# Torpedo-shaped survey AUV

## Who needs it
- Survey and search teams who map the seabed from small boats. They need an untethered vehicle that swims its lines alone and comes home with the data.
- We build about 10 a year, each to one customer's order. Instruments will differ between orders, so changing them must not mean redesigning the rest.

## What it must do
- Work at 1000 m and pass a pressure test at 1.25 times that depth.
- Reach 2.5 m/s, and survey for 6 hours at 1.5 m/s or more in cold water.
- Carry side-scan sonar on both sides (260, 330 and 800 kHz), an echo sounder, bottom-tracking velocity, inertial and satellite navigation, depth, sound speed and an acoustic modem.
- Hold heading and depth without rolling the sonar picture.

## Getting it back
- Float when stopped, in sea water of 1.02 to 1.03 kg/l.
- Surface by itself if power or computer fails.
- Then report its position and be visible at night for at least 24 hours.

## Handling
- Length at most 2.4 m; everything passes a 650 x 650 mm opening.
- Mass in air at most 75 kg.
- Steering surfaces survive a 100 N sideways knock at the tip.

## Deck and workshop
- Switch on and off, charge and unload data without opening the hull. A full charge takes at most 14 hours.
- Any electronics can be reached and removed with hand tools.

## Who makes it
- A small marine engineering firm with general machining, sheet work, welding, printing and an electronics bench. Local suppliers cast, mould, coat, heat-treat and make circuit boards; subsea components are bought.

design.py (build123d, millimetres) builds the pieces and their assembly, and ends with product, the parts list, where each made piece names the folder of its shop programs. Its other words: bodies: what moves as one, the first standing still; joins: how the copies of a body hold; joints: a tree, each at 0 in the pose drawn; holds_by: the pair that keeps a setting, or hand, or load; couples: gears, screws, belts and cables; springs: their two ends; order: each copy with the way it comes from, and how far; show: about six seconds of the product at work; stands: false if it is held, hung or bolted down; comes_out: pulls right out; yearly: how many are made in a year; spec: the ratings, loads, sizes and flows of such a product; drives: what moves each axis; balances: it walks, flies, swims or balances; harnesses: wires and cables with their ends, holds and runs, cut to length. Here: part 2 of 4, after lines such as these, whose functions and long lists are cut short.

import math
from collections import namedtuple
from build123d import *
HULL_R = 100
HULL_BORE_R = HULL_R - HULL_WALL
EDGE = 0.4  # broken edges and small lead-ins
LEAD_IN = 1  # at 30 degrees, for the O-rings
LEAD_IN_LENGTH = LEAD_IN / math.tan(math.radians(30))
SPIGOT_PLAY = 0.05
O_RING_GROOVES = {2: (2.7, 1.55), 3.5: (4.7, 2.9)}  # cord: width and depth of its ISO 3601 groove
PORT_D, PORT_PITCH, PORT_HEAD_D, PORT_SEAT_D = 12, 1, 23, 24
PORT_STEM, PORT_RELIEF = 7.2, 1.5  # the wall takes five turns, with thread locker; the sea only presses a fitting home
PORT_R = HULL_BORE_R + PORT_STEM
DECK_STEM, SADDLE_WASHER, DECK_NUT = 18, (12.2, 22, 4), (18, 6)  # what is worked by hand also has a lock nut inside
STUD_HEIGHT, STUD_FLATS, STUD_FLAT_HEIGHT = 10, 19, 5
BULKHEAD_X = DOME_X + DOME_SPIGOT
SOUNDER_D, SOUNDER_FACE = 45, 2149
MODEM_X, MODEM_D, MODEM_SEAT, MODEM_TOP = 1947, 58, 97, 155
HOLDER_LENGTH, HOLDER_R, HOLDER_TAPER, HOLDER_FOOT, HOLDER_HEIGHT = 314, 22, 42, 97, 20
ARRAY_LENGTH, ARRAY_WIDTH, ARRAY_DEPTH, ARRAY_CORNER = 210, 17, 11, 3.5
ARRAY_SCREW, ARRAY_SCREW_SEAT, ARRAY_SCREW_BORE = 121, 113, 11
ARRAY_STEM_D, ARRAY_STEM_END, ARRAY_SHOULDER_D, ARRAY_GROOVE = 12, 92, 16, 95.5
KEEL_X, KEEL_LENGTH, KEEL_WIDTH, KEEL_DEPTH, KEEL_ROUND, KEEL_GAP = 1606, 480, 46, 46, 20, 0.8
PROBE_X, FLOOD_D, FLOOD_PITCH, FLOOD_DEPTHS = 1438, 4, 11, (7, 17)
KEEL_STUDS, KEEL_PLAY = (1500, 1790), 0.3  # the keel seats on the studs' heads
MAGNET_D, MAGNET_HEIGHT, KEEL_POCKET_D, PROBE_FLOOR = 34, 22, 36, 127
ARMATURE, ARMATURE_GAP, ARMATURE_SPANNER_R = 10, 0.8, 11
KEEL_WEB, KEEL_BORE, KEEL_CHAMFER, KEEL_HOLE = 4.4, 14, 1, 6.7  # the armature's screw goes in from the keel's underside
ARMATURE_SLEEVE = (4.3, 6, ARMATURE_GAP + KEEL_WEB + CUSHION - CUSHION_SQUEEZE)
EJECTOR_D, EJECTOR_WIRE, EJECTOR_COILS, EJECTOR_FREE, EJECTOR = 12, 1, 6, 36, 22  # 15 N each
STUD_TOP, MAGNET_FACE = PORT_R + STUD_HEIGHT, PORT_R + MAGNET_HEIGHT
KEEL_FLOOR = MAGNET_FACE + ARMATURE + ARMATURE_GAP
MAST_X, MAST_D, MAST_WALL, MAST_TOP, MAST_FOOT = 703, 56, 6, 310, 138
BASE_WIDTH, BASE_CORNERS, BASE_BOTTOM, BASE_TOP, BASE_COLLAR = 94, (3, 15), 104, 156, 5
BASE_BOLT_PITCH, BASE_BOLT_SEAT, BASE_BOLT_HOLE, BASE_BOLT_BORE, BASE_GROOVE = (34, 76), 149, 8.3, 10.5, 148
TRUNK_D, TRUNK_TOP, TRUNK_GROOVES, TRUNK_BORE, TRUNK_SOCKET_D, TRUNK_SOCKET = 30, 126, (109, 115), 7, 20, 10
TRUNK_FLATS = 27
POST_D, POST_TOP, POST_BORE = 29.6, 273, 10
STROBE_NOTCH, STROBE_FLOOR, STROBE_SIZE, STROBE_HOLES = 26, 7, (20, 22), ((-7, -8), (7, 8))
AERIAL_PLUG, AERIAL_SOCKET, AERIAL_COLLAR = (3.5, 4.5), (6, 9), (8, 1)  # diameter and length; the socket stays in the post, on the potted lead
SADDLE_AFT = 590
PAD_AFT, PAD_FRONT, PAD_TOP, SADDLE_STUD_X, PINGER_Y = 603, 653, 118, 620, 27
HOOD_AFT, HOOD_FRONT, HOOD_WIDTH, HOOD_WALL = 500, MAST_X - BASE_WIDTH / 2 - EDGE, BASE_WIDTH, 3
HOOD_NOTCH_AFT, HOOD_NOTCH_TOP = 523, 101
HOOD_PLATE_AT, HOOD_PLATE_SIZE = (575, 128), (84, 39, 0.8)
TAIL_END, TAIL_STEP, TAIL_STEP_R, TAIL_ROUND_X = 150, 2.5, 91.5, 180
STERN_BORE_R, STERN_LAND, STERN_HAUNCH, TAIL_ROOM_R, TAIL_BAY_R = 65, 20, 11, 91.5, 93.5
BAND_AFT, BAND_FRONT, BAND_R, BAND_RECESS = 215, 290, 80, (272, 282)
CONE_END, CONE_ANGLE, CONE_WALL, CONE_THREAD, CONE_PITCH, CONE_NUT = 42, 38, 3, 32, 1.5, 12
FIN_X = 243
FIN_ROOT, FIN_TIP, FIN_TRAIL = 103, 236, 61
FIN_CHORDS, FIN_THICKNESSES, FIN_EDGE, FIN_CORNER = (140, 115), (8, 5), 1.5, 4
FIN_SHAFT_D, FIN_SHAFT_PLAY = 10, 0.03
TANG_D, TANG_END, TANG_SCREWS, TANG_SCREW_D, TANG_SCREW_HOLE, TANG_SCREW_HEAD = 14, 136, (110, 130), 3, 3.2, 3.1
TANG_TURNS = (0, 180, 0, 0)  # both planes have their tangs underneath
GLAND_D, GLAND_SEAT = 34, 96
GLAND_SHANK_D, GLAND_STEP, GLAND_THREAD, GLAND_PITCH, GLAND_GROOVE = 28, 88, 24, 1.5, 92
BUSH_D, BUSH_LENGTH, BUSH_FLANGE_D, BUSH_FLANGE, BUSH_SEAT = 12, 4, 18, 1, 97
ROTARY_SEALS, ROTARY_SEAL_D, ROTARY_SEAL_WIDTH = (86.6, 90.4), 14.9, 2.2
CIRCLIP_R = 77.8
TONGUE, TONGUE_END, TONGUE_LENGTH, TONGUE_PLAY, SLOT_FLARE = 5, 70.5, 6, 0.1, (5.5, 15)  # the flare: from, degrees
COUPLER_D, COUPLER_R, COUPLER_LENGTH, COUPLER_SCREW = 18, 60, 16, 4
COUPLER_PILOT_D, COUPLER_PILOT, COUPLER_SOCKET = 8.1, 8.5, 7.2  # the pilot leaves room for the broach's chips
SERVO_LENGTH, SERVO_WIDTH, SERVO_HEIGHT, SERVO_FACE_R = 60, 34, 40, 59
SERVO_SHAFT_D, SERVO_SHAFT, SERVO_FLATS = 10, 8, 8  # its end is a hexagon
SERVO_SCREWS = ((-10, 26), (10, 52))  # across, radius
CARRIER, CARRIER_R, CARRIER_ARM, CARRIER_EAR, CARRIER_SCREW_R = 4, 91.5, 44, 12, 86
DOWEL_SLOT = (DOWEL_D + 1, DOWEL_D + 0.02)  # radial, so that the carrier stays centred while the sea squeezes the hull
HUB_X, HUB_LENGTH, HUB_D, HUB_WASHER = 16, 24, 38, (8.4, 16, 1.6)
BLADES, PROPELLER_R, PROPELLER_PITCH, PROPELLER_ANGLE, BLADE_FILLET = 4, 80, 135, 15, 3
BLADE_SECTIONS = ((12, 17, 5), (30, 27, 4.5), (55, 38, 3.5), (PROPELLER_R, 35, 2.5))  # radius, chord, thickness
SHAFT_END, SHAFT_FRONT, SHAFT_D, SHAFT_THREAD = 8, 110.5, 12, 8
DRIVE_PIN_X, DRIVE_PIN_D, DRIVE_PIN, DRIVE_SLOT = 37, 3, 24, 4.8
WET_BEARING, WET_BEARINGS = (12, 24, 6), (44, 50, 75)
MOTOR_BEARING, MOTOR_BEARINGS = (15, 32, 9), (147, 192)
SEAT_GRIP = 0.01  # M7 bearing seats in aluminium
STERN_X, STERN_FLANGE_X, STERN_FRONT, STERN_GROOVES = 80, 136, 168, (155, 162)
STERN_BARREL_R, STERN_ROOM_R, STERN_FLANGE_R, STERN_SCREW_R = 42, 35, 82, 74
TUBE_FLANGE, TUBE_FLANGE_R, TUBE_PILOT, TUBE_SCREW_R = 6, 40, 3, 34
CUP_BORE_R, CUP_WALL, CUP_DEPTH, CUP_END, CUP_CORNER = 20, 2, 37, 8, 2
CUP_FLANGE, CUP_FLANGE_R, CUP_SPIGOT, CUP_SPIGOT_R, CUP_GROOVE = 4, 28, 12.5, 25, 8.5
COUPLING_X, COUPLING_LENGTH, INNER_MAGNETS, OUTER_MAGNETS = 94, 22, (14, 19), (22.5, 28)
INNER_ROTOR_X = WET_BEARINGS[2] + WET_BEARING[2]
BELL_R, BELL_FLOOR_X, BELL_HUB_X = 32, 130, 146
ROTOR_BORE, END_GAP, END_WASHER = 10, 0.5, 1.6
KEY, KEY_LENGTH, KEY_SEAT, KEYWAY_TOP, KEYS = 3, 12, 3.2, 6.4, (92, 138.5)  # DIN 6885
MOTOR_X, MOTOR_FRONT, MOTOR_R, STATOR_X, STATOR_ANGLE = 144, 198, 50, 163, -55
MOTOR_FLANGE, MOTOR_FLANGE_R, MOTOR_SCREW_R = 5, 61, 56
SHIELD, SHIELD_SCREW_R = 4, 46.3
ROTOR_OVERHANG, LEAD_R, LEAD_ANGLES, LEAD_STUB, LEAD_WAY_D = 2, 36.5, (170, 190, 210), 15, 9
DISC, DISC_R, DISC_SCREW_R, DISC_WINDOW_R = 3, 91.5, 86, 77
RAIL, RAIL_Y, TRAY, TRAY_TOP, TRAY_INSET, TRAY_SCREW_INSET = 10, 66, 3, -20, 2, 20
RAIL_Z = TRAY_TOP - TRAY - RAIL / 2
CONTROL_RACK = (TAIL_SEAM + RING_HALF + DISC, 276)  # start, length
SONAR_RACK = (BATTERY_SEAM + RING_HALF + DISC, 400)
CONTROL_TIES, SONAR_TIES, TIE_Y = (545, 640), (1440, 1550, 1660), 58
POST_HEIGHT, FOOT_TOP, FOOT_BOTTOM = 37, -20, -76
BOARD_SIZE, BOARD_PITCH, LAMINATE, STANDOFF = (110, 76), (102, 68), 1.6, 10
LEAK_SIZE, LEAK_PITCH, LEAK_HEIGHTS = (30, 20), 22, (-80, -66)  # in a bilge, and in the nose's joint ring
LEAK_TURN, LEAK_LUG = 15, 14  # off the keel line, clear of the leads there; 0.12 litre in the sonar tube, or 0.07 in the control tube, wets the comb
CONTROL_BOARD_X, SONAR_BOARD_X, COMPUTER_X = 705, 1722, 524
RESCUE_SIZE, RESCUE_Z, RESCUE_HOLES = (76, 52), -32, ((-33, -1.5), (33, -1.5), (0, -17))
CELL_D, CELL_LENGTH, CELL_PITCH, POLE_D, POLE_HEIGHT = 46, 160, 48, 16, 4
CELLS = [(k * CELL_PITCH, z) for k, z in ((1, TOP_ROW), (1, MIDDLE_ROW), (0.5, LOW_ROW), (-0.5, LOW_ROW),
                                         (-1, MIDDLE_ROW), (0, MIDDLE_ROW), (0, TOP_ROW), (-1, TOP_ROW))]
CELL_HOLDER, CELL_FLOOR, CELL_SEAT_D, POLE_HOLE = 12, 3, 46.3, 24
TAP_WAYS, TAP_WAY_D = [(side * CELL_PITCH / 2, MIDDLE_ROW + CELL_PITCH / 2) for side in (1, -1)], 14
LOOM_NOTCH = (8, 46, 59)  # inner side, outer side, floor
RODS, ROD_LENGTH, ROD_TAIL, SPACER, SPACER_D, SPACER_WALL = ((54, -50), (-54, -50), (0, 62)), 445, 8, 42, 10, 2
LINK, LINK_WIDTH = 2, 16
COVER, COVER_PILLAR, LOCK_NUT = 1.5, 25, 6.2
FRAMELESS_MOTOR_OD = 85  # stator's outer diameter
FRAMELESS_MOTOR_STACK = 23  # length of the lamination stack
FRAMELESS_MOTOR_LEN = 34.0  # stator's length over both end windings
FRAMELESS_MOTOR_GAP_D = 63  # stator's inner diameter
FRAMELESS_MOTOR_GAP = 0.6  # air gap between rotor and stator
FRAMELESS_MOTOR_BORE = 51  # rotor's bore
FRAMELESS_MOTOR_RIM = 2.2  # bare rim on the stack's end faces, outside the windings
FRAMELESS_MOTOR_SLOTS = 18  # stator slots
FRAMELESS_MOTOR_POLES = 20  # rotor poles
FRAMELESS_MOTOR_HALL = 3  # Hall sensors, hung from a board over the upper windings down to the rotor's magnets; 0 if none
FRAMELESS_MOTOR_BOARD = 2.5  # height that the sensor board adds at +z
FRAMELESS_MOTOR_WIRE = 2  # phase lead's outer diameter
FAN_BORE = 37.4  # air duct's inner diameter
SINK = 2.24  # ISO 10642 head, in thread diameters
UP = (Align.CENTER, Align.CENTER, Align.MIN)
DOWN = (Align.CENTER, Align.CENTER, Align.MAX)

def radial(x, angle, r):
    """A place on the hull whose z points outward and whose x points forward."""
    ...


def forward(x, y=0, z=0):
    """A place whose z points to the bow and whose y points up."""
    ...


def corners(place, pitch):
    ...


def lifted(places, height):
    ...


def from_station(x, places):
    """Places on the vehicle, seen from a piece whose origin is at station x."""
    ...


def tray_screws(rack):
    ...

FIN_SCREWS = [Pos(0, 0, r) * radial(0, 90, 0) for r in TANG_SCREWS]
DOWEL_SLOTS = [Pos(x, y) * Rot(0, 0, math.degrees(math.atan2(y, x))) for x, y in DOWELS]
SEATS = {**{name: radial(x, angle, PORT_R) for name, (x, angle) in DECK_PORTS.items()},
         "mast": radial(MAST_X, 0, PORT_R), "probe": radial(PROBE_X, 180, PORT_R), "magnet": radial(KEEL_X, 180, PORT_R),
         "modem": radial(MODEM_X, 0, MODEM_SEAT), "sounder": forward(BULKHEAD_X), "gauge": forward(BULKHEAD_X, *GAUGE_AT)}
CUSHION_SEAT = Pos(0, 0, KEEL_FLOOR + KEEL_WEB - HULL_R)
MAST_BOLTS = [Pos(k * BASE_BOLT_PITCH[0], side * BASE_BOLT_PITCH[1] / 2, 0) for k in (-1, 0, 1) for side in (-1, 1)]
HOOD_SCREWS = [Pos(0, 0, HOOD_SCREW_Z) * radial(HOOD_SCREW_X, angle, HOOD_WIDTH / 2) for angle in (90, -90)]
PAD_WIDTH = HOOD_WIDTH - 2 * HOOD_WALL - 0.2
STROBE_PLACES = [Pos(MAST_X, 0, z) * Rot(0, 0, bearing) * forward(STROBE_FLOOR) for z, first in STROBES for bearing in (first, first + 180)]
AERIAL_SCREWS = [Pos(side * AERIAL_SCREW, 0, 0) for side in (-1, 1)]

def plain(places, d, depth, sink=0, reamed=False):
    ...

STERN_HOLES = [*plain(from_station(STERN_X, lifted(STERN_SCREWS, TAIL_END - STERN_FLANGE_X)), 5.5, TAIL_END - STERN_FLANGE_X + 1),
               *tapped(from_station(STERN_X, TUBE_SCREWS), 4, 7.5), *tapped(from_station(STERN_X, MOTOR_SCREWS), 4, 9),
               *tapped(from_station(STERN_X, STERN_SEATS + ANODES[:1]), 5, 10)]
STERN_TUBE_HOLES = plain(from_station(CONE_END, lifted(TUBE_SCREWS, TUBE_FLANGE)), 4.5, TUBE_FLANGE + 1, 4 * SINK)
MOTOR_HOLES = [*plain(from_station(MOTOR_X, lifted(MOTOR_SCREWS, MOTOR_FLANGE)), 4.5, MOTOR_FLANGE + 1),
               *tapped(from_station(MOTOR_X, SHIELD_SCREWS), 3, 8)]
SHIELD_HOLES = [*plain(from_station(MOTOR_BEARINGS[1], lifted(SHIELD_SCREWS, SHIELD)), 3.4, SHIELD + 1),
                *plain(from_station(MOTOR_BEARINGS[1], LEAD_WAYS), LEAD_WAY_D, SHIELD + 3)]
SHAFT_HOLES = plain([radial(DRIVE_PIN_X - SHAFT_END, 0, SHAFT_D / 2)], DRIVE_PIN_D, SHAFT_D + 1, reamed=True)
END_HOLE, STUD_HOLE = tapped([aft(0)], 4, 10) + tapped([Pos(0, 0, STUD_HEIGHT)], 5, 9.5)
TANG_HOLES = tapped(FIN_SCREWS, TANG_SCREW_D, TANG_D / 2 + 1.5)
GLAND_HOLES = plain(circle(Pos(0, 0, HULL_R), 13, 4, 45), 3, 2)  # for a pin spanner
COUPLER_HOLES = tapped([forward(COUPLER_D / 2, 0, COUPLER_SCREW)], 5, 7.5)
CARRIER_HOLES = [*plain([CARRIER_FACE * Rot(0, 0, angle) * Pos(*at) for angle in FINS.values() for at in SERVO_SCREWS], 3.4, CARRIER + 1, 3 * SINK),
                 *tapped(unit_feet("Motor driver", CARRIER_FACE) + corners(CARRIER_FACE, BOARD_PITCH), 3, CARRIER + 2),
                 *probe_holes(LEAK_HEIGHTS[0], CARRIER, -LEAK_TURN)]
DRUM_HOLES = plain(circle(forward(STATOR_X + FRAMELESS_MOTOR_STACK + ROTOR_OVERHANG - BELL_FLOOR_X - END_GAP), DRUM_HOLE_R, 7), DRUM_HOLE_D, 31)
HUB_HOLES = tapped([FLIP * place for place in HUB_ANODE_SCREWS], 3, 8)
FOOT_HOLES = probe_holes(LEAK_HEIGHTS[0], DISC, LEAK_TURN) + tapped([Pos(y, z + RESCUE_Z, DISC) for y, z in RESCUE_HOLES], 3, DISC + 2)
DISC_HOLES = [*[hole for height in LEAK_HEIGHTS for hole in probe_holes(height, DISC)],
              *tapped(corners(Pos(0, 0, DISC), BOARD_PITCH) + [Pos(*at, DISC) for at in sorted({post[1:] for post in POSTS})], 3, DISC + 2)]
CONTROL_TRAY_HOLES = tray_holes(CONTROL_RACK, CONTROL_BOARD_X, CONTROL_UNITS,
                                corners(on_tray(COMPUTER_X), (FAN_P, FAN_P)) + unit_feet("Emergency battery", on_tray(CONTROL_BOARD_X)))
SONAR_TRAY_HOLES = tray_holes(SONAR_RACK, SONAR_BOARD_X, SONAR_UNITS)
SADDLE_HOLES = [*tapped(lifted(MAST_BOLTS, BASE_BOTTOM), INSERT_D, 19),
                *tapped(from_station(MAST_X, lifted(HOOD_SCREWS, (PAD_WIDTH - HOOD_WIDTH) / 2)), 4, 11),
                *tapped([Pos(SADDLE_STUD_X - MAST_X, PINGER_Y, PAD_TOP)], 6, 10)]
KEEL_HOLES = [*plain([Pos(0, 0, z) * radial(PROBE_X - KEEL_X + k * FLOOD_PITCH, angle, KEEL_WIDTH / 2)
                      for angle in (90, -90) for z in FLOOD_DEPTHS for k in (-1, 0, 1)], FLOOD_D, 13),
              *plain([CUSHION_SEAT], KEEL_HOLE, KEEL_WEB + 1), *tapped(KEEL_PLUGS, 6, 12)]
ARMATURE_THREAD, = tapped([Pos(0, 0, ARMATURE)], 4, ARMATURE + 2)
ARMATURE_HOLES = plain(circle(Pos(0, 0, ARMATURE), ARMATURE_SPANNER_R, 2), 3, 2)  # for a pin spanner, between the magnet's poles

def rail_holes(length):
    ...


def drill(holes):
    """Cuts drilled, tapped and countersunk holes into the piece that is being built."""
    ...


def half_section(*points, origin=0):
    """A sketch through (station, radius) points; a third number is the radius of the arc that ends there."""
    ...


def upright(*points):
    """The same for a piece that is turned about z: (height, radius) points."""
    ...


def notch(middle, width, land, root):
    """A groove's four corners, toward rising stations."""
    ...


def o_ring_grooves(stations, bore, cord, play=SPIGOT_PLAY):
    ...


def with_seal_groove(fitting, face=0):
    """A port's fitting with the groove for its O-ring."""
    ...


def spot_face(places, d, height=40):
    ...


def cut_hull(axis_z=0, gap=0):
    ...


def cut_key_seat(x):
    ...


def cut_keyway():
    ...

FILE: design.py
def port_stem(length=PORT_STEM):
    """The half section of an M12 x 1 stem, from its tip up to the seal face."""
    r, root = PORT_D / 2, PORT_D / 2 - 0.7 * PORT_PITCH
    return [(-length, root), (r - root - length, r), (-PORT_RELIEF, r), (-PORT_RELIEF, root), (0, root)]


def turned_fitting(*head, stem=PORT_STEM):
    """head: the half section above the seal face."""
    with BuildPart() as fitting:
        revolve(upright((-stem, 0), *port_stem(stem), *head, (head[-1][0], 0)))
    return fitting.part


def turned_hull_stud():
    r = PORT_HEAD_D / 2
    return turned_fitting((0, r), (STUD_HEIGHT - 1, r), (STUD_HEIGHT, r - 1))


def make_hull_stud():
    """Plugs a hull port and offers a blind M5 thread"""
    with BuildPart() as stud:
        add(with_seal_groove(turned_hull_stud()))
        with Locations(*[(0, side * (STUD_FLATS + PORT_HEAD_D) / 2, STUD_HEIGHT) for side in (-1, 1)]):
            Box(PORT_HEAD_D, PORT_HEAD_D, STUD_FLAT_HEIGHT, align=DOWN, mode=Mode.SUBTRACT)
        drill([STUD_HOLE])
    return stud.part


def turned_saddle_washer():
    return sleeve(*SADDLE_WASHER[:2], SADDLE_WASHER[2] + EDGE)


def make_saddle_washer():
    """Gives a deck fitting's lock nut a flat seat in the tube's bore"""
    with BuildPart() as washer:
        add(turned_saddle_washer())
        with Locations(Pos(0, 0, SADDLE_WASHER[2] - HULL_BORE_R) * Rot(0, 90, 0)):
            Cylinder(HULL_BORE_R, 2 * SADDLE_WASHER[1], mode=Mode.INTERSECT)
    return washer.part


# Thruster


def make_stern_bulkhead():
    cup_seat, cup_end, spigot = STERN_X + CUP_FLANGE, STERN_X + CUP_SPIGOT, STERN_BORE_R - SPIGOT_PLAY
    with BuildPart() as bulkhead:
        revolve(half_section((STERN_X, CUP_FLANGE_R + 0.2), (STERN_X, STERN_BARREL_R - 1), (STERN_X + 1, STERN_BARREL_R), (STERN_FLANGE_X - 1.5, STERN_BARREL_R),
                             (STERN_FLANGE_X, STERN_BARREL_R + 1.5, -1.5), (STERN_FLANGE_X, STERN_FLANGE_R - EDGE), (STERN_FLANGE_X + EDGE, STERN_FLANGE_R),
                             (TAIL_END, STERN_FLANGE_R), (TAIL_END, spigot), *o_ring_grooves(STERN_GROOVES, STERN_BORE_R, 3.5),
                             (STERN_FRONT - 1, spigot), (STERN_FRONT, spigot - 1), (STERN_FRONT, MOTOR_R + EDGE), (STERN_FRONT - EDGE, MOTOR_R),
                             (TAIL_END, MOTOR_R), (TAIL_END, STERN_ROOM_R), (cup_end, STERN_ROOM_R), (cup_end, CUP_SPIGOT_R),
                             (cup_seat + 1, CUP_SPIGOT_R), (cup_seat, CUP_SPIGOT_R + 0.6), (cup_seat, CUP_FLANGE_R + 0.2), origin=STERN_X), Axis.X)
        drill(STERN_HOLES)
    return bulkhead.part


def make_stern_tube():
    r, seat, pilot = CONE_THREAD / 2, (WET_BEARING[1] - SEAT_GRIP) / 2, CUP_BORE_R - 0.02
    flange, front, shoulder = STERN_X - TUBE_FLANGE, STERN_X + TUBE_PILOT, WET_BEARINGS[1] + WET_BEARING[2]
    with BuildPart() as tube:
        revolve(half_section((CONE_END + EDGE, seat), (CONE_END, seat + EDGE), (CONE_END, r - 1), (CONE_END + 1, r), (flange, r),
                             (flange, TUBE_FLANGE_R - EDGE), (flange + EDGE, TUBE_FLANGE_R), (STERN_X, TUBE_FLANGE_R), (STERN_X, pilot),
                             (front - EDGE, pilot), (front, pilot - EDGE), (front, seat + EDGE), (front - EDGE, seat),
                             (WET_BEARINGS[2], seat), (WET_BEARINGS[2], seat - 1.5), (shoulder, seat - 1.5), (shoulder, seat), origin=CONE_END), Axis.X)
        drill(STERN_TUBE_HOLES)
    return tube.part


def make_barrier_cup():
    """The unbroken wall between the two magnet rings, with the sea inside it: 105 MPa of hoop stress at 100 bar."""
    r, end, spigot = CUP_BORE_R + CUP_WALL, CUP_DEPTH + CUP_END, CUP_SPIGOT_R - 0.03
    with BuildPart() as cup:
        revolve(half_section((EDGE, CUP_BORE_R), (0, CUP_BORE_R + EDGE), (0, CUP_FLANGE_R), (CUP_FLANGE, CUP_FLANGE_R), (CUP_FLANGE, spigot),
                             *o_ring_grooves([CUP_GROOVE], CUP_SPIGOT_R, 2, 0.03), (CUP_SPIGOT - EDGE, spigot), (CUP_SPIGOT, spigot - EDGE),
                             (CUP_SPIGOT, r), (end - 1, r), (end, r - 1), (end, 0), (CUP_DEPTH, 0),
                             (CUP_DEPTH, CUP_BORE_R - CUP_CORNER), (CUP_DEPTH - CUP_CORNER, CUP_BORE_R, -CUP_CORNER)), Axis.X)
    return cup.part


def make_propeller_shaft():
    thread, hub, journal, end = SHAFT_THREAD / 2, SHAFT_D / 2 - 0.015, SHAFT_D / 2, ROTOR_BORE / 2 - 0.01
    step, collar, rotor = HUB_X + 2.5, HUB_X + HUB_LENGTH, INNER_ROTOR_X - END_GAP
    with BuildPart() as shaft:
        revolve(half_section((SHAFT_END, 0), (SHAFT_END, thread - 0.9), (SHAFT_END + 0.9, thread), (step - 2.5, thread), (step - 2.5, thread - 0.9),
                             (step, thread - 0.9), (step, hub - EDGE), (step + EDGE, hub), (collar, hub), (collar, 7.5), (WET_BEARINGS[0], 7.5),
                             (WET_BEARINGS[0], journal), (rotor - EDGE, journal), (rotor, journal - EDGE), (rotor, end),
                             (SHAFT_FRONT - EDGE, end), (SHAFT_FRONT, end - EDGE), (SHAFT_FRONT, 0), origin=SHAFT_END), Axis.X)
        cut_key_seat(KEYS[0] - SHAFT_END)
        drill([*SHAFT_HOLES, END_HOLE._replace(place=forward(SHAFT_FRONT - SHAFT_END))])
    return shaft.part


def make_inner_rotor():
    bore, seat, front, floor = ROTOR_BORE / 2, INNER_MAGNETS[0] - 0.05, COUPLING_X + COUPLING_LENGTH, SHAFT_FRONT + END_GAP
    with BuildPart() as rotor:
        revolve(half_section((INNER_ROTOR_X + EDGE, bore), (INNER_ROTOR_X, bore + EDGE), (INNER_ROTOR_X, 7.7), (COUPLING_X - 3, 7.7),
                             (COUPLING_X - 3, 17), (COUPLING_X, 17), (COUPLING_X, seat), (front - EDGE, seat), (front, seat - EDGE),
                             (front, 8), (floor, 8), (floor, bore), origin=INNER_ROTOR_X), Axis.X)
        cut_keyway()
    return rotor.part


def make_outer_rotor():
    bore, seat, step, back = ROTOR_BORE / 2, OUTER_MAGNETS[1] + 0.05, COUPLING_X + COUPLING_LENGTH, BELL_FLOOR_X + 5
    with BuildPart() as rotor:
        revolve(half_section((COUPLING_X + EDGE, seat), (COUPLING_X, seat + EDGE), (COUPLING_X, BELL_R), (back - 1, BELL_R), (back, BELL_R - 1),
                             (back, 11), (BELL_HUB_X, 11), (BELL_HUB_X, bore + EDGE), (BELL_HUB_X - EDGE, bore), (BELL_FLOOR_X, bore),
                             (BELL_FLOOR_X, seat - 2), (step, seat - 2), (step, seat), origin=COUPLING_X), Axis.X)
        cut_keyway()
    return rotor.part


def make_motor_housing():
    seat, pilot, stator, floor = (MOTOR_BEARING[1] - SEAT_GRIP) / 2, MOTOR_R - 0.02, FRAMELESS_MOTOR_OD / 2 + 0.025, MOTOR_BEARINGS[0] + MOTOR_BEARING[2]
    wall, flange = TAIL_END + 1, STERN_FRONT + MOTOR_FLANGE
    with BuildPart() as housing:
        revolve(half_section((MOTOR_X, seat - 2.5), (MOTOR_X, seat + 5), (wall, seat + 5), (wall, pilot - EDGE), (wall + EDGE, pilot), (STERN_FRONT, pilot),
                             (STERN_FRONT, MOTOR_FLANGE_R), (flange, MOTOR_FLANGE_R), (flange, MOTOR_R), (MOTOR_FRONT, MOTOR_R),
                             (MOTOR_FRONT, stator + EDGE), (MOTOR_FRONT - EDGE, stator), (STATOR_X, stator), (STATOR_X, stator - 1.2), (floor, stator - 1.2),
                             (floor, seat + EDGE), (floor - EDGE, seat), (MOTOR_BEARINGS[0], seat), (MOTOR_BEARINGS[0], seat - 2.5), origin=MOTOR_X), Axis.X)
        drill(MOTOR_HOLES)
    return housing.part


def make_end_shield():
    start, seat, pilot, face = MOTOR_BEARINGS[1], MOTOR_BEARING[1] / 2 + 0.006, FRAMELESS_MOTOR_OD / 2, MOTOR_FRONT + SHIELD
    floor = start + MOTOR_BEARING[2] + 0.1  # this bearing floats in an H7 seat
    with BuildPart() as shield:
        revolve(half_section((start + EDGE, seat), (start, seat + EDGE), (start, seat + 5), (MOTOR_FRONT - 2, seat + 5), (MOTOR_FRONT - 2, pilot - EDGE),
                             (MOTOR_FRONT - 2 + EDGE, pilot), (MOTOR_FRONT, pilot), (MOTOR_FRONT, MOTOR_R), (face, MOTOR_R), (face, seat + 5),
                             (face + 2, seat + 5), (face + 2, seat - 2.5), (floor, seat - 2.5), (floor, seat), origin=start), Axis.X)
        drill(SHIELD_HOLES)
    return shield.part


def turned_motor_shaft():
    end, journal, drum = ROTOR_BORE / 2 - 0.01, MOTOR_BEARING[0] / 2 + 0.004, FRAMELESS_MOTOR_BORE / 2 - 0.015  # k5 journals
    start, shoulder, front = BELL_FLOOR_X + END_GAP, MOTOR_BEARINGS[0] + MOTOR_BEARING[2], MOTOR_BEARINGS[1] + MOTOR_BEARING[2]
    rotor_aft, rotor_front = STATOR_X - ROTOR_OVERHANG, STATOR_X + FRAMELESS_MOTOR_STACK + ROTOR_OVERHANG
    with BuildPart() as shaft:
        revolve(half_section((start, 0), (start, end - EDGE), (start + EDGE, end), (BELL_HUB_X, end), (BELL_HUB_X, journal - EDGE), (BELL_HUB_X + EDGE, journal),
                             (shoulder, journal), (shoulder, 9.5), (rotor_aft - 3, 9.5), (rotor_aft - 3, 27), (rotor_aft, 27), (rotor_aft, drum),
                             (rotor_front - 1, drum), (rotor_front, drum - 1), (rotor_front, 9.5), (MOTOR_BEARINGS[1], 9.5), (MOTOR_BEARINGS[1], journal),
                             (front - EDGE, journal), (front, journal - EDGE), (front, 0), origin=start), Axis.X)
        drill([END_HOLE])
    return shaft.part


def make_motor_shaft():
    with BuildPart() as shaft:
        add(turned_motor_shaft())
        cut_key_seat(KEYS[1] - BELL_FLOOR_X - END_GAP)
        drill(DRUM_HOLES)
    return shaft.part


def make_bearing_spacer():
    length = WET_BEARINGS[2] - WET_BEARINGS[1] - WET_BEARING[2]
    with BuildPart() as spacer:
        revolve(half_section((0, SHAFT_D / 2 + 0.1), (0, 7.5), (length, 7.5), (length, SHAFT_D / 2 + 0.1)), Axis.X)
    return spacer.part


def blade_place(r):
    return forward(r, 0, HUB_LENGTH / 2) * Rot(0, 0, math.degrees(math.atan2(PROPELLER_PITCH, 2 * math.pi * r)))


def drive_slot():
    with BuildSketch(Plane.XY.offset(HUB_LENGTH)) as slot:
        SlotCenterToCenter(DRIVE_PIN + 1, DRIVE_PIN_D + 0.1, rotation=90)
    return slot.sketch


def make_propeller():
    """Right-handed: at 1550 rpm it takes 1.9 N m and meets the 76 N of drag at 2.5 m/s."""
    with BuildPart() as blade:
        for r, chord, thickness in BLADE_SECTIONS:
            with BuildSketch(Plane(blade_place(r))):
                with BuildLine():
                    Spline(*[(chord / 2 * math.sin(k * math.pi / 8), thickness / 2 * math.cos(k * math.pi / 8)) for k in range(16)], periodic=True)
                make_face()
        loft()
    with BuildPart() as propeller:
        Cylinder(HUB_D / 2, HUB_LENGTH, rotation=(0, 0, 45), align=UP)
        with PolarLocations(0, BLADES):
            add(blade.part)
        hub = propeller.faces().filter_by(GeomType.CYLINDER)
        fillet(hub.edges().filter_by(GeomType.BSPLINE), BLADE_FILLET)
        Cylinder(SHAFT_D / 2, HUB_LENGTH, align=UP, mode=Mode.SUBTRACT)
        chamfer(propeller.edges().filter_by(GeomType.CIRCLE).group_by(Axis.Z)[-1].sort_by(SortBy.RADIUS)[0], EDGE)
        extrude(drive_slot(), -DRIVE_SLOT, mode=Mode.SUBTRACT)
        spot_face([Pos()], HUB_WASHER[1] + 0.4, HUB_WASHER[2])
        drill(HUB_HOLES)
    return propeller.part


# Fins: heights count from the hull axis


def foil(chord, thickness, height):
    """A symmetric NACA four-digit section with a blunt trailing edge."""
    flank = []
    for k in range(1, 13):
        s = 1 - math.cos(k * math.pi / 24)
        half = 5 * thickness * (0.2969 * math.sqrt(s) - 0.126 * s - 0.3516 * s**2 + 0.2843 * s**3 - 0.1036 * s**4)
        flank.append((chord * (1 - s) - FIN_TRAIL, half + s * FIN_EDGE / 2))
    skin = [*flank[::-1], (chord - FIN_TRAIL, 0), *[(x, -y) for x, y in flank]]
    with BuildSketch(Plane.XY.offset(height)) as section:
        with BuildLine():
            add(Edge.make_spline(skin, parameters=list(range(len(skin)))))
            Line(skin[-1], skin[0])
        make_face()
    return section.sketch


def fin_blank():
    with BuildPart() as fin:
        loft([foil(*section) for section in zip(FIN_CHORDS, FIN_THICKNESSES, (FIN_ROOT, FIN_TIP))], ruled=True)
    return fin.part


def fin_outline():
    """It runs just clear of the leading edge."""
    root, tip = (chord - FIN_TRAIL + 0.1 for chord in FIN_CHORDS)
    return [(-FIN_TRAIL, FIN_ROOT), (root, FIN_ROOT), (tip, FIN_TIP), (-FIN_TRAIL, FIN_TIP)]


def fin_plan():
    with BuildSketch(Plane.XZ) as plan:
        Polygon(*fin_outline(), align=None)
        fillet(plan.vertices(), FIN_CORNER)
    return plan.sketch


def tang_seat(turn):
    with BuildSketch(Plane(Rot(0, 0, turn) * Pos(0, 0, (FIN_ROOT + TANG_END) / 2) * radial(0, -90, 0))) as seat:
        RectangleRounded(TANG_D + 0.1, TANG_END - FIN_ROOT + 5, 2.5)
    return seat.sketch


def fin_blade(turn):
    with BuildPart() as fin:
        add(fin_blank())
        extrude(fin_plan(), TANG_D, both=True, mode=Mode.INTERSECT)
        extrude(tang_seat(turn), TANG_D, mode=Mode.SUBTRACT)
        drill(plain([Rot(0, 0, turn) * place for place in lifted(FIN_SCREWS, TANG_SCREW_HEAD + 1)], TANG_SCREW_HOLE, 6, TANG_SCREW_D * SINK + 2))
    return fin.part


def make_fin():
    return fin_blade(TANG_TURNS[0])


def make_starboard_fin():
    return fin_blade(TANG_TURNS[1])


def turned_fin_shaft():
    r, collar = (FIN_SHAFT_D - FIN_SHAFT_PLAY) / 2, BUSH_SEAT + BUSH_FLANGE
    with BuildPart() as shaft:
        revolve(upright((TONGUE_END, 0), (TONGUE_END, r - 0.6), (TONGUE_END + 1.5, r), *notch(CIRCLIP_R + 0.55, 1.1, r, 4.8),  # DIN 471 groove
                        (collar, r), (collar, 7.5), (HULL_R, 7.5), (HULL_R, TANG_D / 2), (TANG_END - 1.5, TANG_D / 2), (TANG_END, TANG_D / 2 - 1.5), (TANG_END, 0)))
    return shaft.part


def make_fin_shaft():
    """From strain-hardened bar, yield 690 MPa: at its inner screw the tang bears 85 MPa at full lift, and 425 under 150 N at the fin's tip."""
    with BuildPart() as shaft:
        add(turned_fin_shaft())
        with Locations((0, -TANG_D / 2, FIN_ROOT)):
            Box(2 * TANG_D, TANG_D, TANG_END - FIN_ROOT, align=UP, mode=Mode.SUBTRACT)
        with Locations(*[(0, side * (TONGUE + FIN_SHAFT_D) / 2, TONGUE_END) for side in (-1, 1)]):
            Box(FIN_SHAFT_D, FIN_SHAFT_D, TONGUE_LENGTH, align=UP, mode=Mode.SUBTRACT)
        drill(TANG_HOLES)
    return shaft.part


def make_fin_gland():
    thread, shank, bush, bore = GLAND_THREAD / 2, GLAND_SHANK_D / 2 - 0.03, BUSH_D / 2, FIN_SHAFT_D / 2 + 0.1
    recess = BUSH_FLANGE_D / 2 + 0.3
    seals = [point for r in ROTARY_SEALS for point in notch(r, ROTARY_SEAL_WIDTH, bore, ROTARY_SEAL_D / 2)]
    with BuildPart() as gland:
        revolve(upright((BAND_R + EDGE, bush), (BAND_R, bush + EDGE), (BAND_R, thread - 1), (BAND_R + 1, thread), (GLAND_STEP - 2.3, thread),
                        (GLAND_STEP - 2.3, thread - 1), (GLAND_STEP, thread - 1), (GLAND_STEP, shank - EDGE), (GLAND_STEP + EDGE, shank),
                        *o_ring_grooves([GLAND_GROOVE], GLAND_SHANK_D / 2, 2, 0.03), (GLAND_SEAT, shank), (GLAND_SEAT, GLAND_D / 2),
                        (HULL_R - 1, GLAND_D / 2), (HULL_R, GLAND_D / 2 - 1), (HULL_R, recess), (BUSH_SEAT, recess),
                        (BUSH_SEAT, bush + EDGE), (BUSH_SEAT - EDGE, bush), (BUSH_SEAT - BUSH_LENGTH - 0.3, bush), (BUSH_SEAT - BUSH_LENGTH - 0.3, bore),
                        *seals[::-1], (BAND_R + BUSH_LENGTH + 0.3, bore), (BAND_R + BUSH_LENGTH + 0.3, bush)))
        drill(GLAND_HOLES)
    return gland.part


def coupler_flank():
    """Half of one side of the slot, from its middle out through the flared mouth."""
    half, (start, angle), end = (TONGUE + TONGUE_PLAY) / 2, SLOT_FLARE, COUPLER_D / 2 + 2
    return [(start, half), (end, half + (end - start) * math.tan(math.radians(angle)))]


def turned_fin_coupler():
    r, bore, mouth = COUPLER_D / 2, COUPLER_PILOT_D / 2, 0.6
    with BuildPart() as coupler:
        revolve(upright((mouth, bore), (0, bore + mouth), (0, r - EDGE), (EDGE, r), (COUPLER_LENGTH, r), (COUPLER_LENGTH, 0),
                        (COUPLER_PILOT, 0), (COUPLER_PILOT, bore)))
    return coupler.part


def make_fin_coupler():
    """Its slot runs fore and aft, and slides onto the fin shaft's tongue as the servos go in. Its hexagon carries the torque,
    with 140 MPa on the flats at the servo's peak; the set screw only keeps it on."""
    side = [(-x, y) for x, y in coupler_flank()[::-1]] + coupler_flank()
    with BuildPart() as coupler:
        add(turned_fin_coupler())
        add(hexagon(SERVO_FLATS, COUPLER_SOCKET), rotation=(0, 0, 30), mode=Mode.SUBTRACT)
        with BuildSketch(Plane.XY.offset(COUPLER_LENGTH)):
            Polygon(*[(x, -y) for x, y in side], *side[::-1], align=None)
        extrude(amount=-TONGUE_LENGTH, mode=Mode.SUBTRACT)
        drill(COUPLER_HOLES)
    return coupler.part


def probe_lug(turn):
    with BuildSketch() as lug:
        with Locations(Rot(0, 0, turn) * Pos(0, LEAK_HEIGHTS[0])):
            RectangleRounded(LEAK_SIZE[0], LEAK_LUG, 2)
    return lug.sketch

def make_servo_carrier():
    """Servos, motor driver, board and leak probe are wired on it at the bench, and go into the tail as one."""
    with BuildPart() as carrier:
        with BuildSketch() as cross:
            with PolarLocations(0, 2, angular_range=180):
                Rectangle(2 * HULL_R, CARRIER_ARM)
            Circle(CARRIER_R, mode=Mode.INTERSECT)
            fillet([v for v in cross.vertices() if min(abs(v.X), abs(v.Y)) > 1], 5)
            with GridLocations(BOARD_PITCH[0], 0, 2, 1):
                SlotCenterToCenter(BOARD_PITCH[1], CARRIER_EAR, rotation=90)
            add(probe_lug(-LEAK_TURN))
            with PolarLocations(CARRIER_SCREW_R, 4):
                Circle(2.25, mode=Mode.SUBTRACT)
            with Locations(*DOWEL_SLOTS):
                SlotOverall(*DOWEL_SLOT, mode=Mode.SUBTRACT)
        extrude(amount=CARRIER)
        drill(CARRIER_HOLES)
    return carrier.part


# Sonar section


def holder_blank():
    with BuildPart() as holder:
        with BuildSketch(Plane.XY.offset(HOLDER_FOOT)):
            Rectangle(HOLDER_LENGTH - 2 * HOLDER_TAPER, 2 * HOLDER_R)
            with GridLocations(HOLDER_LENGTH - 2 * HOLDER_TAPER, 0, 2, 1):
                Ellipse(HOLDER_TAPER, HOLDER_R)
            split(bisect_by=Plane.ZX)
        revolve(axis=Axis((0, 0, HOLDER_FOOT), (1, 0, 0)), revolution_arc=180)
        split(bisect_by=Plane.XY.offset(HOLDER_FOOT + HOLDER_HEIGHT), keep=Keep.BOTTOM)
    return holder.part


def make_array_holder():
    top = HOLDER_FOOT + HOLDER_HEIGHT
    screws = [Pos(end * ARRAY_SCREW, 0, 0) for end in (-1, 1)]
    with BuildPart() as holder:
        add(holder_blank())
        cut_hull()
        with BuildSketch(Plane.XY.offset(top)):
            RectangleRounded(ARRAY_LENGTH + 0.2, ARRAY_WIDTH + 0.2, ARRAY_CORNER)
        extrude(amount=-ARRAY_DEPTH, mode=Mode.SUBTRACT)
        spot_face([Pos(0, 0, HOLDER_FOOT)], ARRAY_SHOULDER_D + 0.4)
        spot_face(lifted(screws, HOLDER_FOOT), PORT_HEAD_D + 0.4, STUD_TOP + 0.1 - HOLDER_FOOT)
        spot_face(lifted(screws, HOLDER_FOOT), 5.5)
        spot_face(lifted(screws, ARRAY_SCREW_SEAT), ARRAY_SCREW_BORE)
    return holder.part


def keel_blank():
    with BuildPart() as keel:
        with BuildSketch(Plane.XZ):
            SlotOverall(KEEL_LENGTH, 2 * KEEL_DEPTH)
        extrude(amount=KEEL_WIDTH / 2, both=True)
        fillet(keel.faces().filter_by(Axis.Y).edges(), KEEL_ROUND)
    return keel.part


def make_keel():
    """The drop weight, 1.4 kg in water; z points down. A permanent magnet holds it, with or without power, until its coil is pulsed."""
    with BuildPart() as keel:
        add(keel_blank())
        cut_hull(-HULL_R, KEEL_GAP)
        for x, floor in ((KEEL_X, KEEL_FLOOR), (PROBE_X, PROBE_FLOOR)):
            with Locations((x - KEEL_X, 0, floor - HULL_R)):
                Cylinder(KEEL_POCKET_D / 2, KEEL_DEPTH, align=DOWN, mode=Mode.SUBTRACT)
        with Locations(*[(x - KEEL_X, 0, STUD_TOP - HULL_R) for x in KEEL_STUDS]):
            Cylinder(PORT_HEAD_D / 2 + KEEL_PLAY, KEEL_DEPTH, align=DOWN, mode=Mode.SUBTRACT)
            Cylinder(EJECTOR_D / 2 + 0.5, EJECTOR, align=UP, mode=Mode.SUBTRACT)
        spot_face([CUSHION_SEAT], KEEL_BORE)
        with Locations((0, 0, KEEL_DEPTH)):
            Cone(KEEL_BORE / 2, KEEL_BORE / 2 + KEEL_CHAMFER, KEEL_CHAMFER, align=DOWN, mode=Mode.SUBTRACT)
        drill(KEEL_HOLES)
    return keel.part


def make_armature():
    """Its face covers both of the magnet's poles. It floats on a rubber cushion under its screw's head, and so always lies flat on them."""
    r = MAGNET_D / 2
    with BuildPart() as armature:
        revolve(upright((0, 0), (0, r), (ARMATURE - EDGE, r), (ARMATURE, r - EDGE), (ARMATURE, 0)))
        drill([ARMATURE_THREAD, *ARMATURE_HOLES])
    return armature.part


def make_armature_sleeve():
    """The armature's screw is run home on it, so that its length sets the cushion's squeeze"""
    return sleeve(*ARMATURE_SLEEVE)


# Mast: heights count from the hull axis


def base_plan(back=BASE_WIDTH / 2):
    """The outline of the mast's base, or with a longer back its saddle's."""
    with BuildSketch() as plan:
        with Locations((BASE_WIDTH / 2, 0)):
            Rectangle(BASE_WIDTH / 2 + back, BASE_WIDTH, align=(Align.MAX, Align.CENTER))
        for end, radius in zip((0, -1), BASE_CORNERS):
            fillet(plan.vertices().group_by(Axis.X)[end], radius)
    return plan.sketch


def pad_plan():
    with BuildSketch() as plan:
        with Locations((PAD_FRONT - MAST_X, 0)):
            RectangleRounded(PAD_FRONT - PAD_AFT, PAD_WIDTH, 2, align=(Align.MAX, Align.CENTER))
    return plan.sketch


def make_mast_saddle():
    stud = Pos(SADDLE_STUD_X - MAST_X, 0, 0)
    with BuildPart() as saddle:
        extrude(base_plan(MAST_X - SADDLE_AFT), BASE_BOTTOM)
        extrude(pad_plan(), PAD_TOP)
        cut_hull()
        spot_face([Pos(0, 0, HULL_BORE_R)], TRUNK_D + 0.2)
        spot_face([stud], PORT_HEAD_D + 0.4, STUD_TOP + 0.1)
        spot_face(lifted([stud], HULL_R), 5.5)
        spot_face(lifted([stud], ARRAY_SCREW_SEAT), ARRAY_SCREW_BORE)
        drill(SADDLE_HOLES)
    return saddle.part


def turned_mast_trunk():
    r, floor = TRUNK_D / 2 - SPIGOT_PLAY, TRUNK_TOP - TRUNK_SOCKET
    with BuildPart() as trunk:
        revolve(upright((PORT_R - PORT_STEM, TRUNK_BORE / 2), *[(PORT_R + z, radius) for z, radius in port_stem()], (PORT_R, r),
                        *o_ring_grooves(TRUNK_GROOVES, TRUNK_D / 2, 2), (TRUNK_TOP - 1, r), (TRUNK_TOP, r - 0.6),
                        (TRUNK_TOP, TRUNK_SOCKET_D / 2 + EDGE), (TRUNK_TOP - EDGE, TRUNK_SOCKET_D / 2), (floor, TRUNK_SOCKET_D / 2),
                        (floor, TRUNK_BORE / 2 + 2), (floor - 2, TRUNK_BORE / 2)))
    return trunk.part


def make_mast_trunk():
    """Leads the mast's wires through the hull"""
    with BuildPart() as trunk:
        add(with_seal_groove(turned_mast_trunk(), PORT_R))
        with Locations(*[(0, side * (TRUNK_FLATS + TRUNK_D) / 2, TRUNK_TOP) for side in (-1, 1)]):
            Box(TRUNK_D, TRUNK_D, STUD_FLAT_HEIGHT, align=DOWN, mode=Mode.SUBTRACT)
    return trunk.part


def turned_mast_base():
    r, bore, socket, (width, depth) = 0.72 * BASE_WIDTH, TRUNK_D / 2, MAST_D / 2 + 0.1, O_RING_GROOVES[2]
    lip, top = socket + 1.9, BASE_TOP + BASE_COLLAR
    with BuildPart() as base:
        revolve(upright((BASE_BOTTOM + LEAD_IN_LENGTH, bore), (BASE_BOTTOM, bore + LEAD_IN), (BASE_BOTTOM, r), (BASE_TOP, r),
                        (BASE_TOP, lip + BASE_COLLAR), (top, lip, -BASE_COLLAR), (top, socket + EDGE), (top - EDGE, socket),
                        *notch(BASE_GROOVE, width, socket, MAST_D / 2 + depth)[::-1], (MAST_FOOT, socket), (MAST_FOOT, bore)))
    return base.part


def make_mast_base():
    with BuildPart() as base:
        add(turned_mast_base())
        extrude(base_plan(), MAST_TOP, mode=Mode.INTERSECT)
        spot_face(lifted(MAST_BOLTS, BASE_BOTTOM), BASE_BOLT_HOLE, BASE_TOP - BASE_BOTTOM)
        spot_face(lifted(MAST_BOLTS, BASE_BOLT_SEAT), BASE_BOLT_BORE)
    return base.part


def make_aerial_post():
    spigot, foot, seat = TRUNK_SOCKET_D / 2 - 0.1, TRUNK_TOP - TRUNK_SOCKET, POST_TOP - AERIAL_COLLAR[1]
    collar, socket = AERIAL_COLLAR[0] / 2 + 0.1, AERIAL_SOCKET[0] / 2 + 0.05
    with BuildPart() as post:
        revolve(upright((foot, POST_BORE / 2), (foot, spigot - EDGE), (foot + EDGE, spigot), (TRUNK_TOP, spigot), (TRUNK_TOP + 6, POST_D / 2),
                        (POST_TOP, POST_D / 2), (POST_TOP, collar), (seat, collar), (seat, socket), (seat - 3, socket), (seat - 3, POST_BORE / 2)))
        with Locations(*lifted(AERIAL_SCREWS, POST_TOP)):
            Cylinder(0.85, 6, align=DOWN, mode=Mode.SUBTRACT)
        with Locations(*from_station(MAST_X, STROBE_PLACES)):
            Box(POST_D, STROBE_NOTCH, POST_D, align=UP, mode=Mode.SUBTRACT)
            with Locations((0, -5)):
                Box(8, 12, STROBE_FLOOR, align=DOWN, mode=Mode.SUBTRACT)  # for the lamp's wires
            with Locations(*STROBE_HOLES):
                Cylinder(0.85, 6, align=DOWN, mode=Mode.SUBTRACT)
    return post.part


def make_hood():
    """A flooded cover over the deck fittings; its origin lies under the mast."""
    back, front, saddle, leg = (x - MAST_X for x in (HOOD_AFT, HOOD_FRONT, SADDLE_AFT - 0.5, HOOD_NOTCH_AFT))
    with BuildPart() as hood:
        with BuildSketch(Plane.XZ):
            Polygon((back, 80), (leg - 4, 80), (leg + 2, HOOD_NOTCH_TOP - 4), (leg + 8, HOOD_NOTCH_TOP), (saddle, HOOD_NOTCH_TOP),
                    (saddle, BASE_BOTTOM), (front, BASE_BOTTOM), (front, BASE_TOP), (back, BASE_TOP), align=None)
        extrude(amount=HOOD_WIDTH / 2, both=True)
        fillet(hood.edges().filter_by(Axis.Z).group_by(Axis.X)[0], HOOD_WALL)
        chamfer(hood.edges().group_by(Axis.Z)[-1].filter_by_position(Axis.X, back - 1, front - 1), 1)
        with Locations((back + HOOD_WALL, 0, 0)):
            Box(-back, HOOD_WIDTH - 2 * HOOD_WALL, BASE_TOP - HOOD_WALL, align=(Align.MIN, Align.CENTER, Align.MIN), mode=Mode.SUBTRACT)
        cut_hull(gap=0.3)
        spot_face(from_station(MAST_X, [SEATS["switch"]]), 9, BASE_TOP)  # for the deck switch's key
        drill(plain(from_station(MAST_X, HOOD_SCREWS), 4.5, HOOD_WALL, 4 * SINK))
    return hood.part


def make_hood_plate():
    with BuildPart() as plate:
        with BuildSketch():
            RectangleRounded(*HOOD_PLATE_SIZE[:2], 1.5)
        extrude(amount=HOOD_PLATE_SIZE[2])
    return plate.part


# Racks and battery


def disc_plan():
    with BuildSketch() as windows:
        with Locations((-39, 61), (39, 61)):
            Rectangle(62, 42)  # their sills are level with the tie posts' tops
        Circle(DISC_WINDOW_R, mode=Mode.INTERSECT)
        with Locations((-31, -51), (31, -51)):
            Rectangle(28, 22)
        Rectangle(86, 54)
        fillet(windows.vertices(), 5)
    with BuildSketch() as plan:
        Circle(DISC_R)
        add(windows.sketch, mode=Mode.SUBTRACT)
        with Locations((-RAIL_Y, RAIL_Z), (RAIL_Y, RAIL_Z)):
            Circle(2.25, mode=Mode.SUBTRACT)
    return plan.sketch


def make_rack_foot():
    """Carries a rack's free end on two toes; the leads along the tube's bilge and flanks pass it as the tube slides on."""
    with BuildPart() as foot:
        with BuildSketch():
            add(disc_plan())
            with Locations((0, (FOOT_TOP + FOOT_BOTTOM) / 2)):
                Rectangle(2 * RAIL_Y + RAIL + 2, FOOT_TOP - FOOT_BOTTOM, mode=Mode.INTERSECT)
            add(probe_lug(LEAK_TURN))
        extrude(amount=DISC)
        drill(FOOT_HOLES)
    return foot.part


def make_rack_disc():
    with BuildPart() as disc:
        with BuildSketch():
            add(disc_plan())
            with PolarLocations(DISC_SCREW_R, 4, 45):
                Circle(2.25, mode=Mode.SUBTRACT)
            with Locations(*RODS):
                Circle(2.75, mode=Mode.SUBTRACT)
        extrude(amount=DISC)
        drill(DISC_HOLES)
    return disc.part


def rack_rail(length):
    with BuildPart() as rail:
        Box(length, RAIL, RAIL, align=(Align.MIN, Align.CENTER, Align.CENTER))
        drill(rail_holes(length))
    return rail.part


def make_control_rail():
    return rack_rail(CONTROL_RACK[1])


def make_sonar_rail():
    return rack_rail(SONAR_RACK[1])


def tray_plan(rack, ties):
    start, length = rack
    with BuildSketch() as plan:
        with Locations((length / 2, 0)):
            RectangleRounded(length - 2 * TRAY_INSET, 2 * RAIL_Y + RAIL, 3)
        with Locations(*[(place.position.X - start, place.position.Y) for place in tray_screws(rack)]):
            Circle(2.25, mode=Mode.SUBTRACT)
        with Locations(*[(x - start, side * TIE_Y) for x in ties for side in (-1, 1)]):
            SlotOverall(10, 4, mode=Mode.SUBTRACT)  # for cable ties round the rails
    return plan.sketch


def make_control_tray():
    with BuildPart() as tray:
        extrude(tray_plan(CONTROL_RACK, CONTROL_TIES), TRAY)
        spot_face([Pos(COMPUTER_X - CONTROL_RACK[0], 0, 0)], FAN_BORE)
        drill(CONTROL_TRAY_HOLES)
    return tray.part


def make_sonar_tray():
    with BuildPart() as tray:
        extrude(tray_plan(SONAR_RACK, SONAR_TIES), TRAY)
        drill(SONAR_TRAY_HOLES)
    return tray.part


def cell_holder_plan():
    inner, outer, floor = LOOM_NOTCH
    with BuildSketch() as plan:
        Circle(DISC_R)
        with Locations(*[(side * (inner + outer) / 2, floor) for side in (-1, 1)]):
            RectangleRounded(outer - inner, DISC_R, 6, align=(Align.CENTER, Align.MIN), mode=Mode.SUBTRACT)
    return plan.sketch


def make_cell_holder():
    with BuildPart() as holder:
        extrude(cell_holder_plan(), CELL_HOLDER)
        spot_face([Pos(*at, CELL_FLOOR) for at in CELLS], CELL_SEAT_D)
        spot_face([Pos(*at) for at in CELLS], POLE_HOLE)
        spot_face([Pos(*at) for at in TAP_WAYS], TAP_WAY_D)
        spot_face([Pos(*at) for at in RODS], 5.5)
    return holder.part


def make_cell_link():
    with BuildPart() as link:
        with BuildSketch():
            SlotCenterToCenter(CELL_PITCH, LINK_WIDTH)
            with GridLocations(CELL_PITCH, 0, 2, 1):
                Circle(3.3, mode=Mode.SUBTRACT)
        extrude(amount=LINK)
    return link.part


def make_pole_cover():
    """Keeps hands, tools and the service loops off the forward bank's links."""
    with BuildPart() as cover:
        extrude(cell_holder_plan(), COVER)
        spot_face([Pos(*at) for at in RODS], 5.5)
    return cover.part


def sleeve(inside, outside, length):
    with BuildPart() as ring:
        Cylinder(outside / 2, length, align=UP)
        Cylinder(inside / 2, length, align=UP, mode=Mode.SUBTRACT)
    return ring.part


def make_bank_spacer():
    return sleeve(SPACER_D - 2 * SPACER_WALL, SPACER_D, SPACER)


# Circuit boards

BOARD_HOLES = [(foot.position.X, foot.position.Y) for foot in corners(Pos(), BOARD_PITCH)]
LEAK_HOLES = [(side * LEAK_PITCH / 2, 0) for side in (-1, 1)]


def bare_board(size, holes, d):
    with BuildPart() as board:
        Box(*size, LAMINATE, align=UP)
        spot_face([Pos(*at) for at in holes], d)
    return board.part


def make_section_board():
    return bare_board(BOARD_SIZE, BOARD_HOLES, 3.2)


def make_battery_board():
    return bare_board(BOARD_SIZE, BOARD_HOLES, 3.2)


def make_rescue_board():
    return bare_board(RESCUE_SIZE, RESCUE_HOLES, 3.2)


def make_leak_probe():
    return bare_board(LEAK_SIZE, LEAK_HOLES, 3.2)


def make_strobe_board():
    return bare_board(STROBE_SIZE, STROBE_HOLES, 2.4)


# Bought units


def make_frameless_motor_stack():
    with BuildPart() as stack:
        with Locations((0, 0, FRAMELESS_MOTOR_STACK / 2)):
            Cylinder(FRAMELESS_MOTOR_OD / 2, FRAMELESS_MOTOR_STACK)
            Cylinder(FRAMELESS_MOTOR_GAP_D / 2, FRAMELESS_MOTOR_STACK, mode=Mode.SUBTRACT)
        with Locations((0, 0, FRAMELESS_MOTOR_STACK / 2)):
            with PolarLocations(FRAMELESS_MOTOR_GAP_D / 2, FRAMELESS_MOTOR_SLOTS):
                Box(2.4, 1.2, FRAMELESS_MOTOR_STACK, mode=Mode.SUBTRACT)  # slot mouths between the teeth
    return stack.part


def make_frameless_motor_windings():
    tall = (FRAMELESS_MOTOR_LEN - FRAMELESS_MOTOR_STACK) / 2
    outer, inner = FRAMELESS_MOTOR_OD / 2 - FRAMELESS_MOTOR_RIM, FRAMELESS_MOTOR_GAP_D / 2 + 1.3
    with BuildPart() as windings:
        for z in (-tall / 2, FRAMELESS_MOTOR_STACK + tall / 2):
            with Locations((0, 0, z)):
                Cylinder(outer, tall)
                Cylinder(inner, tall, mode=Mode.SUBTRACT)
        ends = windings.edges().filter_by(GeomType.CIRCLE).group_by(Axis.Z)
        chamfer(ends[0] + ends[-1], tall * 0.3)
        for z in (-tall, FRAMELESS_MOTOR_STACK + tall):
            with Locations((0, 0, z)):
                with PolarLocations((outer + inner) / 2, FRAMELESS_MOTOR_SLOTS):
                    Box(outer - inner + 2, 0.5 + FRAMELESS_MOTOR_OD / 150, tall * 1.5, mode=Mode.SUBTRACT)  # between the coils
    return windings.part


def make_frameless_motor_rotor():
    outer = FRAMELESS_MOTOR_GAP_D / 2 - FRAMELESS_MOTOR_GAP
    with BuildPart() as rotor:
        with Locations((0, 0, FRAMELESS_MOTOR_STACK / 2)):
            Cylinder(outer, FRAMELESS_MOTOR_STACK + 4)  # the magnets stand 2 mm out at each end
            Cylinder(FRAMELESS_MOTOR_BORE / 2, FRAMELESS_MOTOR_STACK + 4, mode=Mode.SUBTRACT)
            with PolarLocations(outer, FRAMELESS_MOTOR_POLES):
                Box((outer - FRAMELESS_MOTOR_BORE / 2) * 1.1, 0.5, FRAMELESS_MOTOR_STACK + 4, mode=Mode.SUBTRACT)  # between the magnets
    return rotor.part


def make_frameless_motor_leads():
    top = (FRAMELESS_MOTOR_LEN + FRAMELESS_MOTOR_STACK) / 2
    mid = (FRAMELESS_MOTOR_OD / 2 - FRAMELESS_MOTOR_RIM + FRAMELESS_MOTOR_GAP_D / 2 + 1.3) / 2
    with BuildPart() as leads:
        for k in (-1, 0, 1):  # three phases; the first 15 mm of about 300
            with Locations(Location((0, 0, 0), (0, 0, 180 + (k + 0.5) * 360 / FRAMELESS_MOTOR_SLOTS)) * Location((mid, 0, top + 7.5))):
                Cylinder(FRAMELESS_MOTOR_WIRE / 2, 15)
        if FRAMELESS_MOTOR_HALL:
            with BuildPart(mode=Mode.ADD):
                with Locations((0, 0, top + 0.6)):
                    Cylinder(mid + 2, 1.2)
                    Cylinder(FRAMELESS_MOTOR_GAP_D / 2 + 0.4, 1.2, mode=Mode.SUBTRACT)
                    Box(FRAMELESS_MOTOR_OD, FRAMELESS_MOTOR_OD, 9, align=(Align.MAX, Align.CENTER, Align.CENTER), mode=Mode.SUBTRACT)
                for k in (-1, 0, 1):  # the sensors reach down beside the magnets' ends, 120 electrical degrees apart
                    with Locations(Location((0, 0, 0), (0, 0, k * 240 / FRAMELESS_MOTOR_POLES)) * Location((FRAMELESS_MOTOR_GAP_D / 2 + 0.65, 0, FRAMELESS_MOTOR_STACK + 0.2))):
                        Box(1, 2.8, top + 0.8 - FRAMELESS_MOTOR_STACK, align=(Align.CENTER, Align.CENTER, Align.MIN))
                for k in (-2, -1, 0, 1, 2):
                    with Locations((mid, k * 1.4, top + FRAMELESS_MOTOR_BOARD / 2)):
                        Box(1.2, 1.2, FRAMELESS_MOTOR_BOARD)  # pads of the five thin sensor leads
    return leads.part


def magnet_ring(inner, outer, length, poles, face):
    with BuildPart() as ring:
        add(sleeve(2 * inner, 2 * outer, length))
        chamfer(ring.edges().filter_by(GeomType.CIRCLE), EDGE)
        with PolarLocations(face, poles):
            Box(2, 0.5, length, align=UP, mode=Mode.SUBTRACT)  # between the poles
    return ring.part


def make_inner_magnets():
    return magnet_ring(*INNER_MAGNETS, COUPLING_LENGTH, 8, INNER_MAGNETS[1])


def make_outer_magnets():
    return magnet_ring(*OUTER_MAGNETS, COUPLING_LENGTH, 8, OUTER_MAGNETS[0])


def make_servo():
    with BuildPart() as servo:
        with Locations((BAND_FRONT - FIN_X - SERVO_LENGTH / 2, 0, SERVO_FACE_R)):
            Box(SERVO_LENGTH, SERVO_WIDTH, SERVO_HEIGHT, align=DOWN)
        fillet(servo.edges().filter_by(Axis.Z), 3)
        spot_face([Pos(0, 0, SERVO_FACE_R - SERVO_SHAFT)], SERVO_SHAFT_D + 0.05)
        spot_face([forward(BAND_FRONT - FIN_X - 8, *at) for at in SERVO_SCREWS], 3)
    return servo.part


def make_servo_output():
    with BuildPart() as output:
        with Locations((0, 0, COUPLER_R)):
            Cylinder(SERVO_SHAFT_D / 2 - 0.01, COUPLER_R - SERVO_FACE_R + SERVO_SHAFT, align=DOWN)
            add(hexagon(SERVO_FLATS - 0.03, SERVO_FACE_R + SERVO_SHAFT - COUPLER_R), rotation=(0, 0, 30))
    return output.part


def hull_fitting(*head, stem=PORT_STEM):
    """A sealed unit on a port's stem."""
    return with_seal_groove(turned_fitting(*head, stem=stem))


def port_head(height):
    return (0, PORT_HEAD_D / 2), (height, PORT_HEAD_D / 2)


def make_modem_head():
    r, top = MODEM_D / 2, MODEM_TOP - MODEM_SEAT
    return hull_fitting((0, r), (top - 3, r), (top, r - 3, 3))


def make_echo_sounder():
    r, face = SOUNDER_D / 2, SOUNDER_FACE - BULKHEAD_X
    return hull_fitting((0, 14), (45, 14), (52, r), (face - 1.5, r), (face, r - 1.5, 1.5))


def make_depth_gauge():
    return hull_fitting(*port_head(8), (8, 9.5), (34, 9.5), (36, 7))


def make_sound_speed_probe():
    with BuildPart() as probe:
        add(hull_fitting(*port_head(24), (25, 10)))
        with Locations((0, 0, 13)):
            Box(12, 24, 14, mode=Mode.SUBTRACT)  # sound path
    return probe.part


def make_release_magnet():
    return hull_fitting((0, MAGNET_D / 2), (MAGNET_HEIGHT - 1, MAGNET_D / 2), (MAGNET_HEIGHT, MAGNET_D / 2 - 1))


def make_deck_switch():
    with BuildPart() as switch:
        add(hull_fitting(*port_head(12), (12, 6), (15, 6), (15, 11), (27, 11), (28, 10), stem=DECK_STEM))
        with Locations((0, 0, 20)):
            add(hexagon(6, 8), mode=Mode.SUBTRACT)
    return switch.part


def make_deck_socket():
    return hull_fitting(*port_head(7), (7, 8), (16, 8), (16, 11), (36, 11), (40, 7), stem=DECK_STEM)


def make_vacuum_valve():
    return hull_fitting(*port_head(10), (10, 7), (13, 7), (13, 9), (21, 9), (22, 8), stem=DECK_STEM)
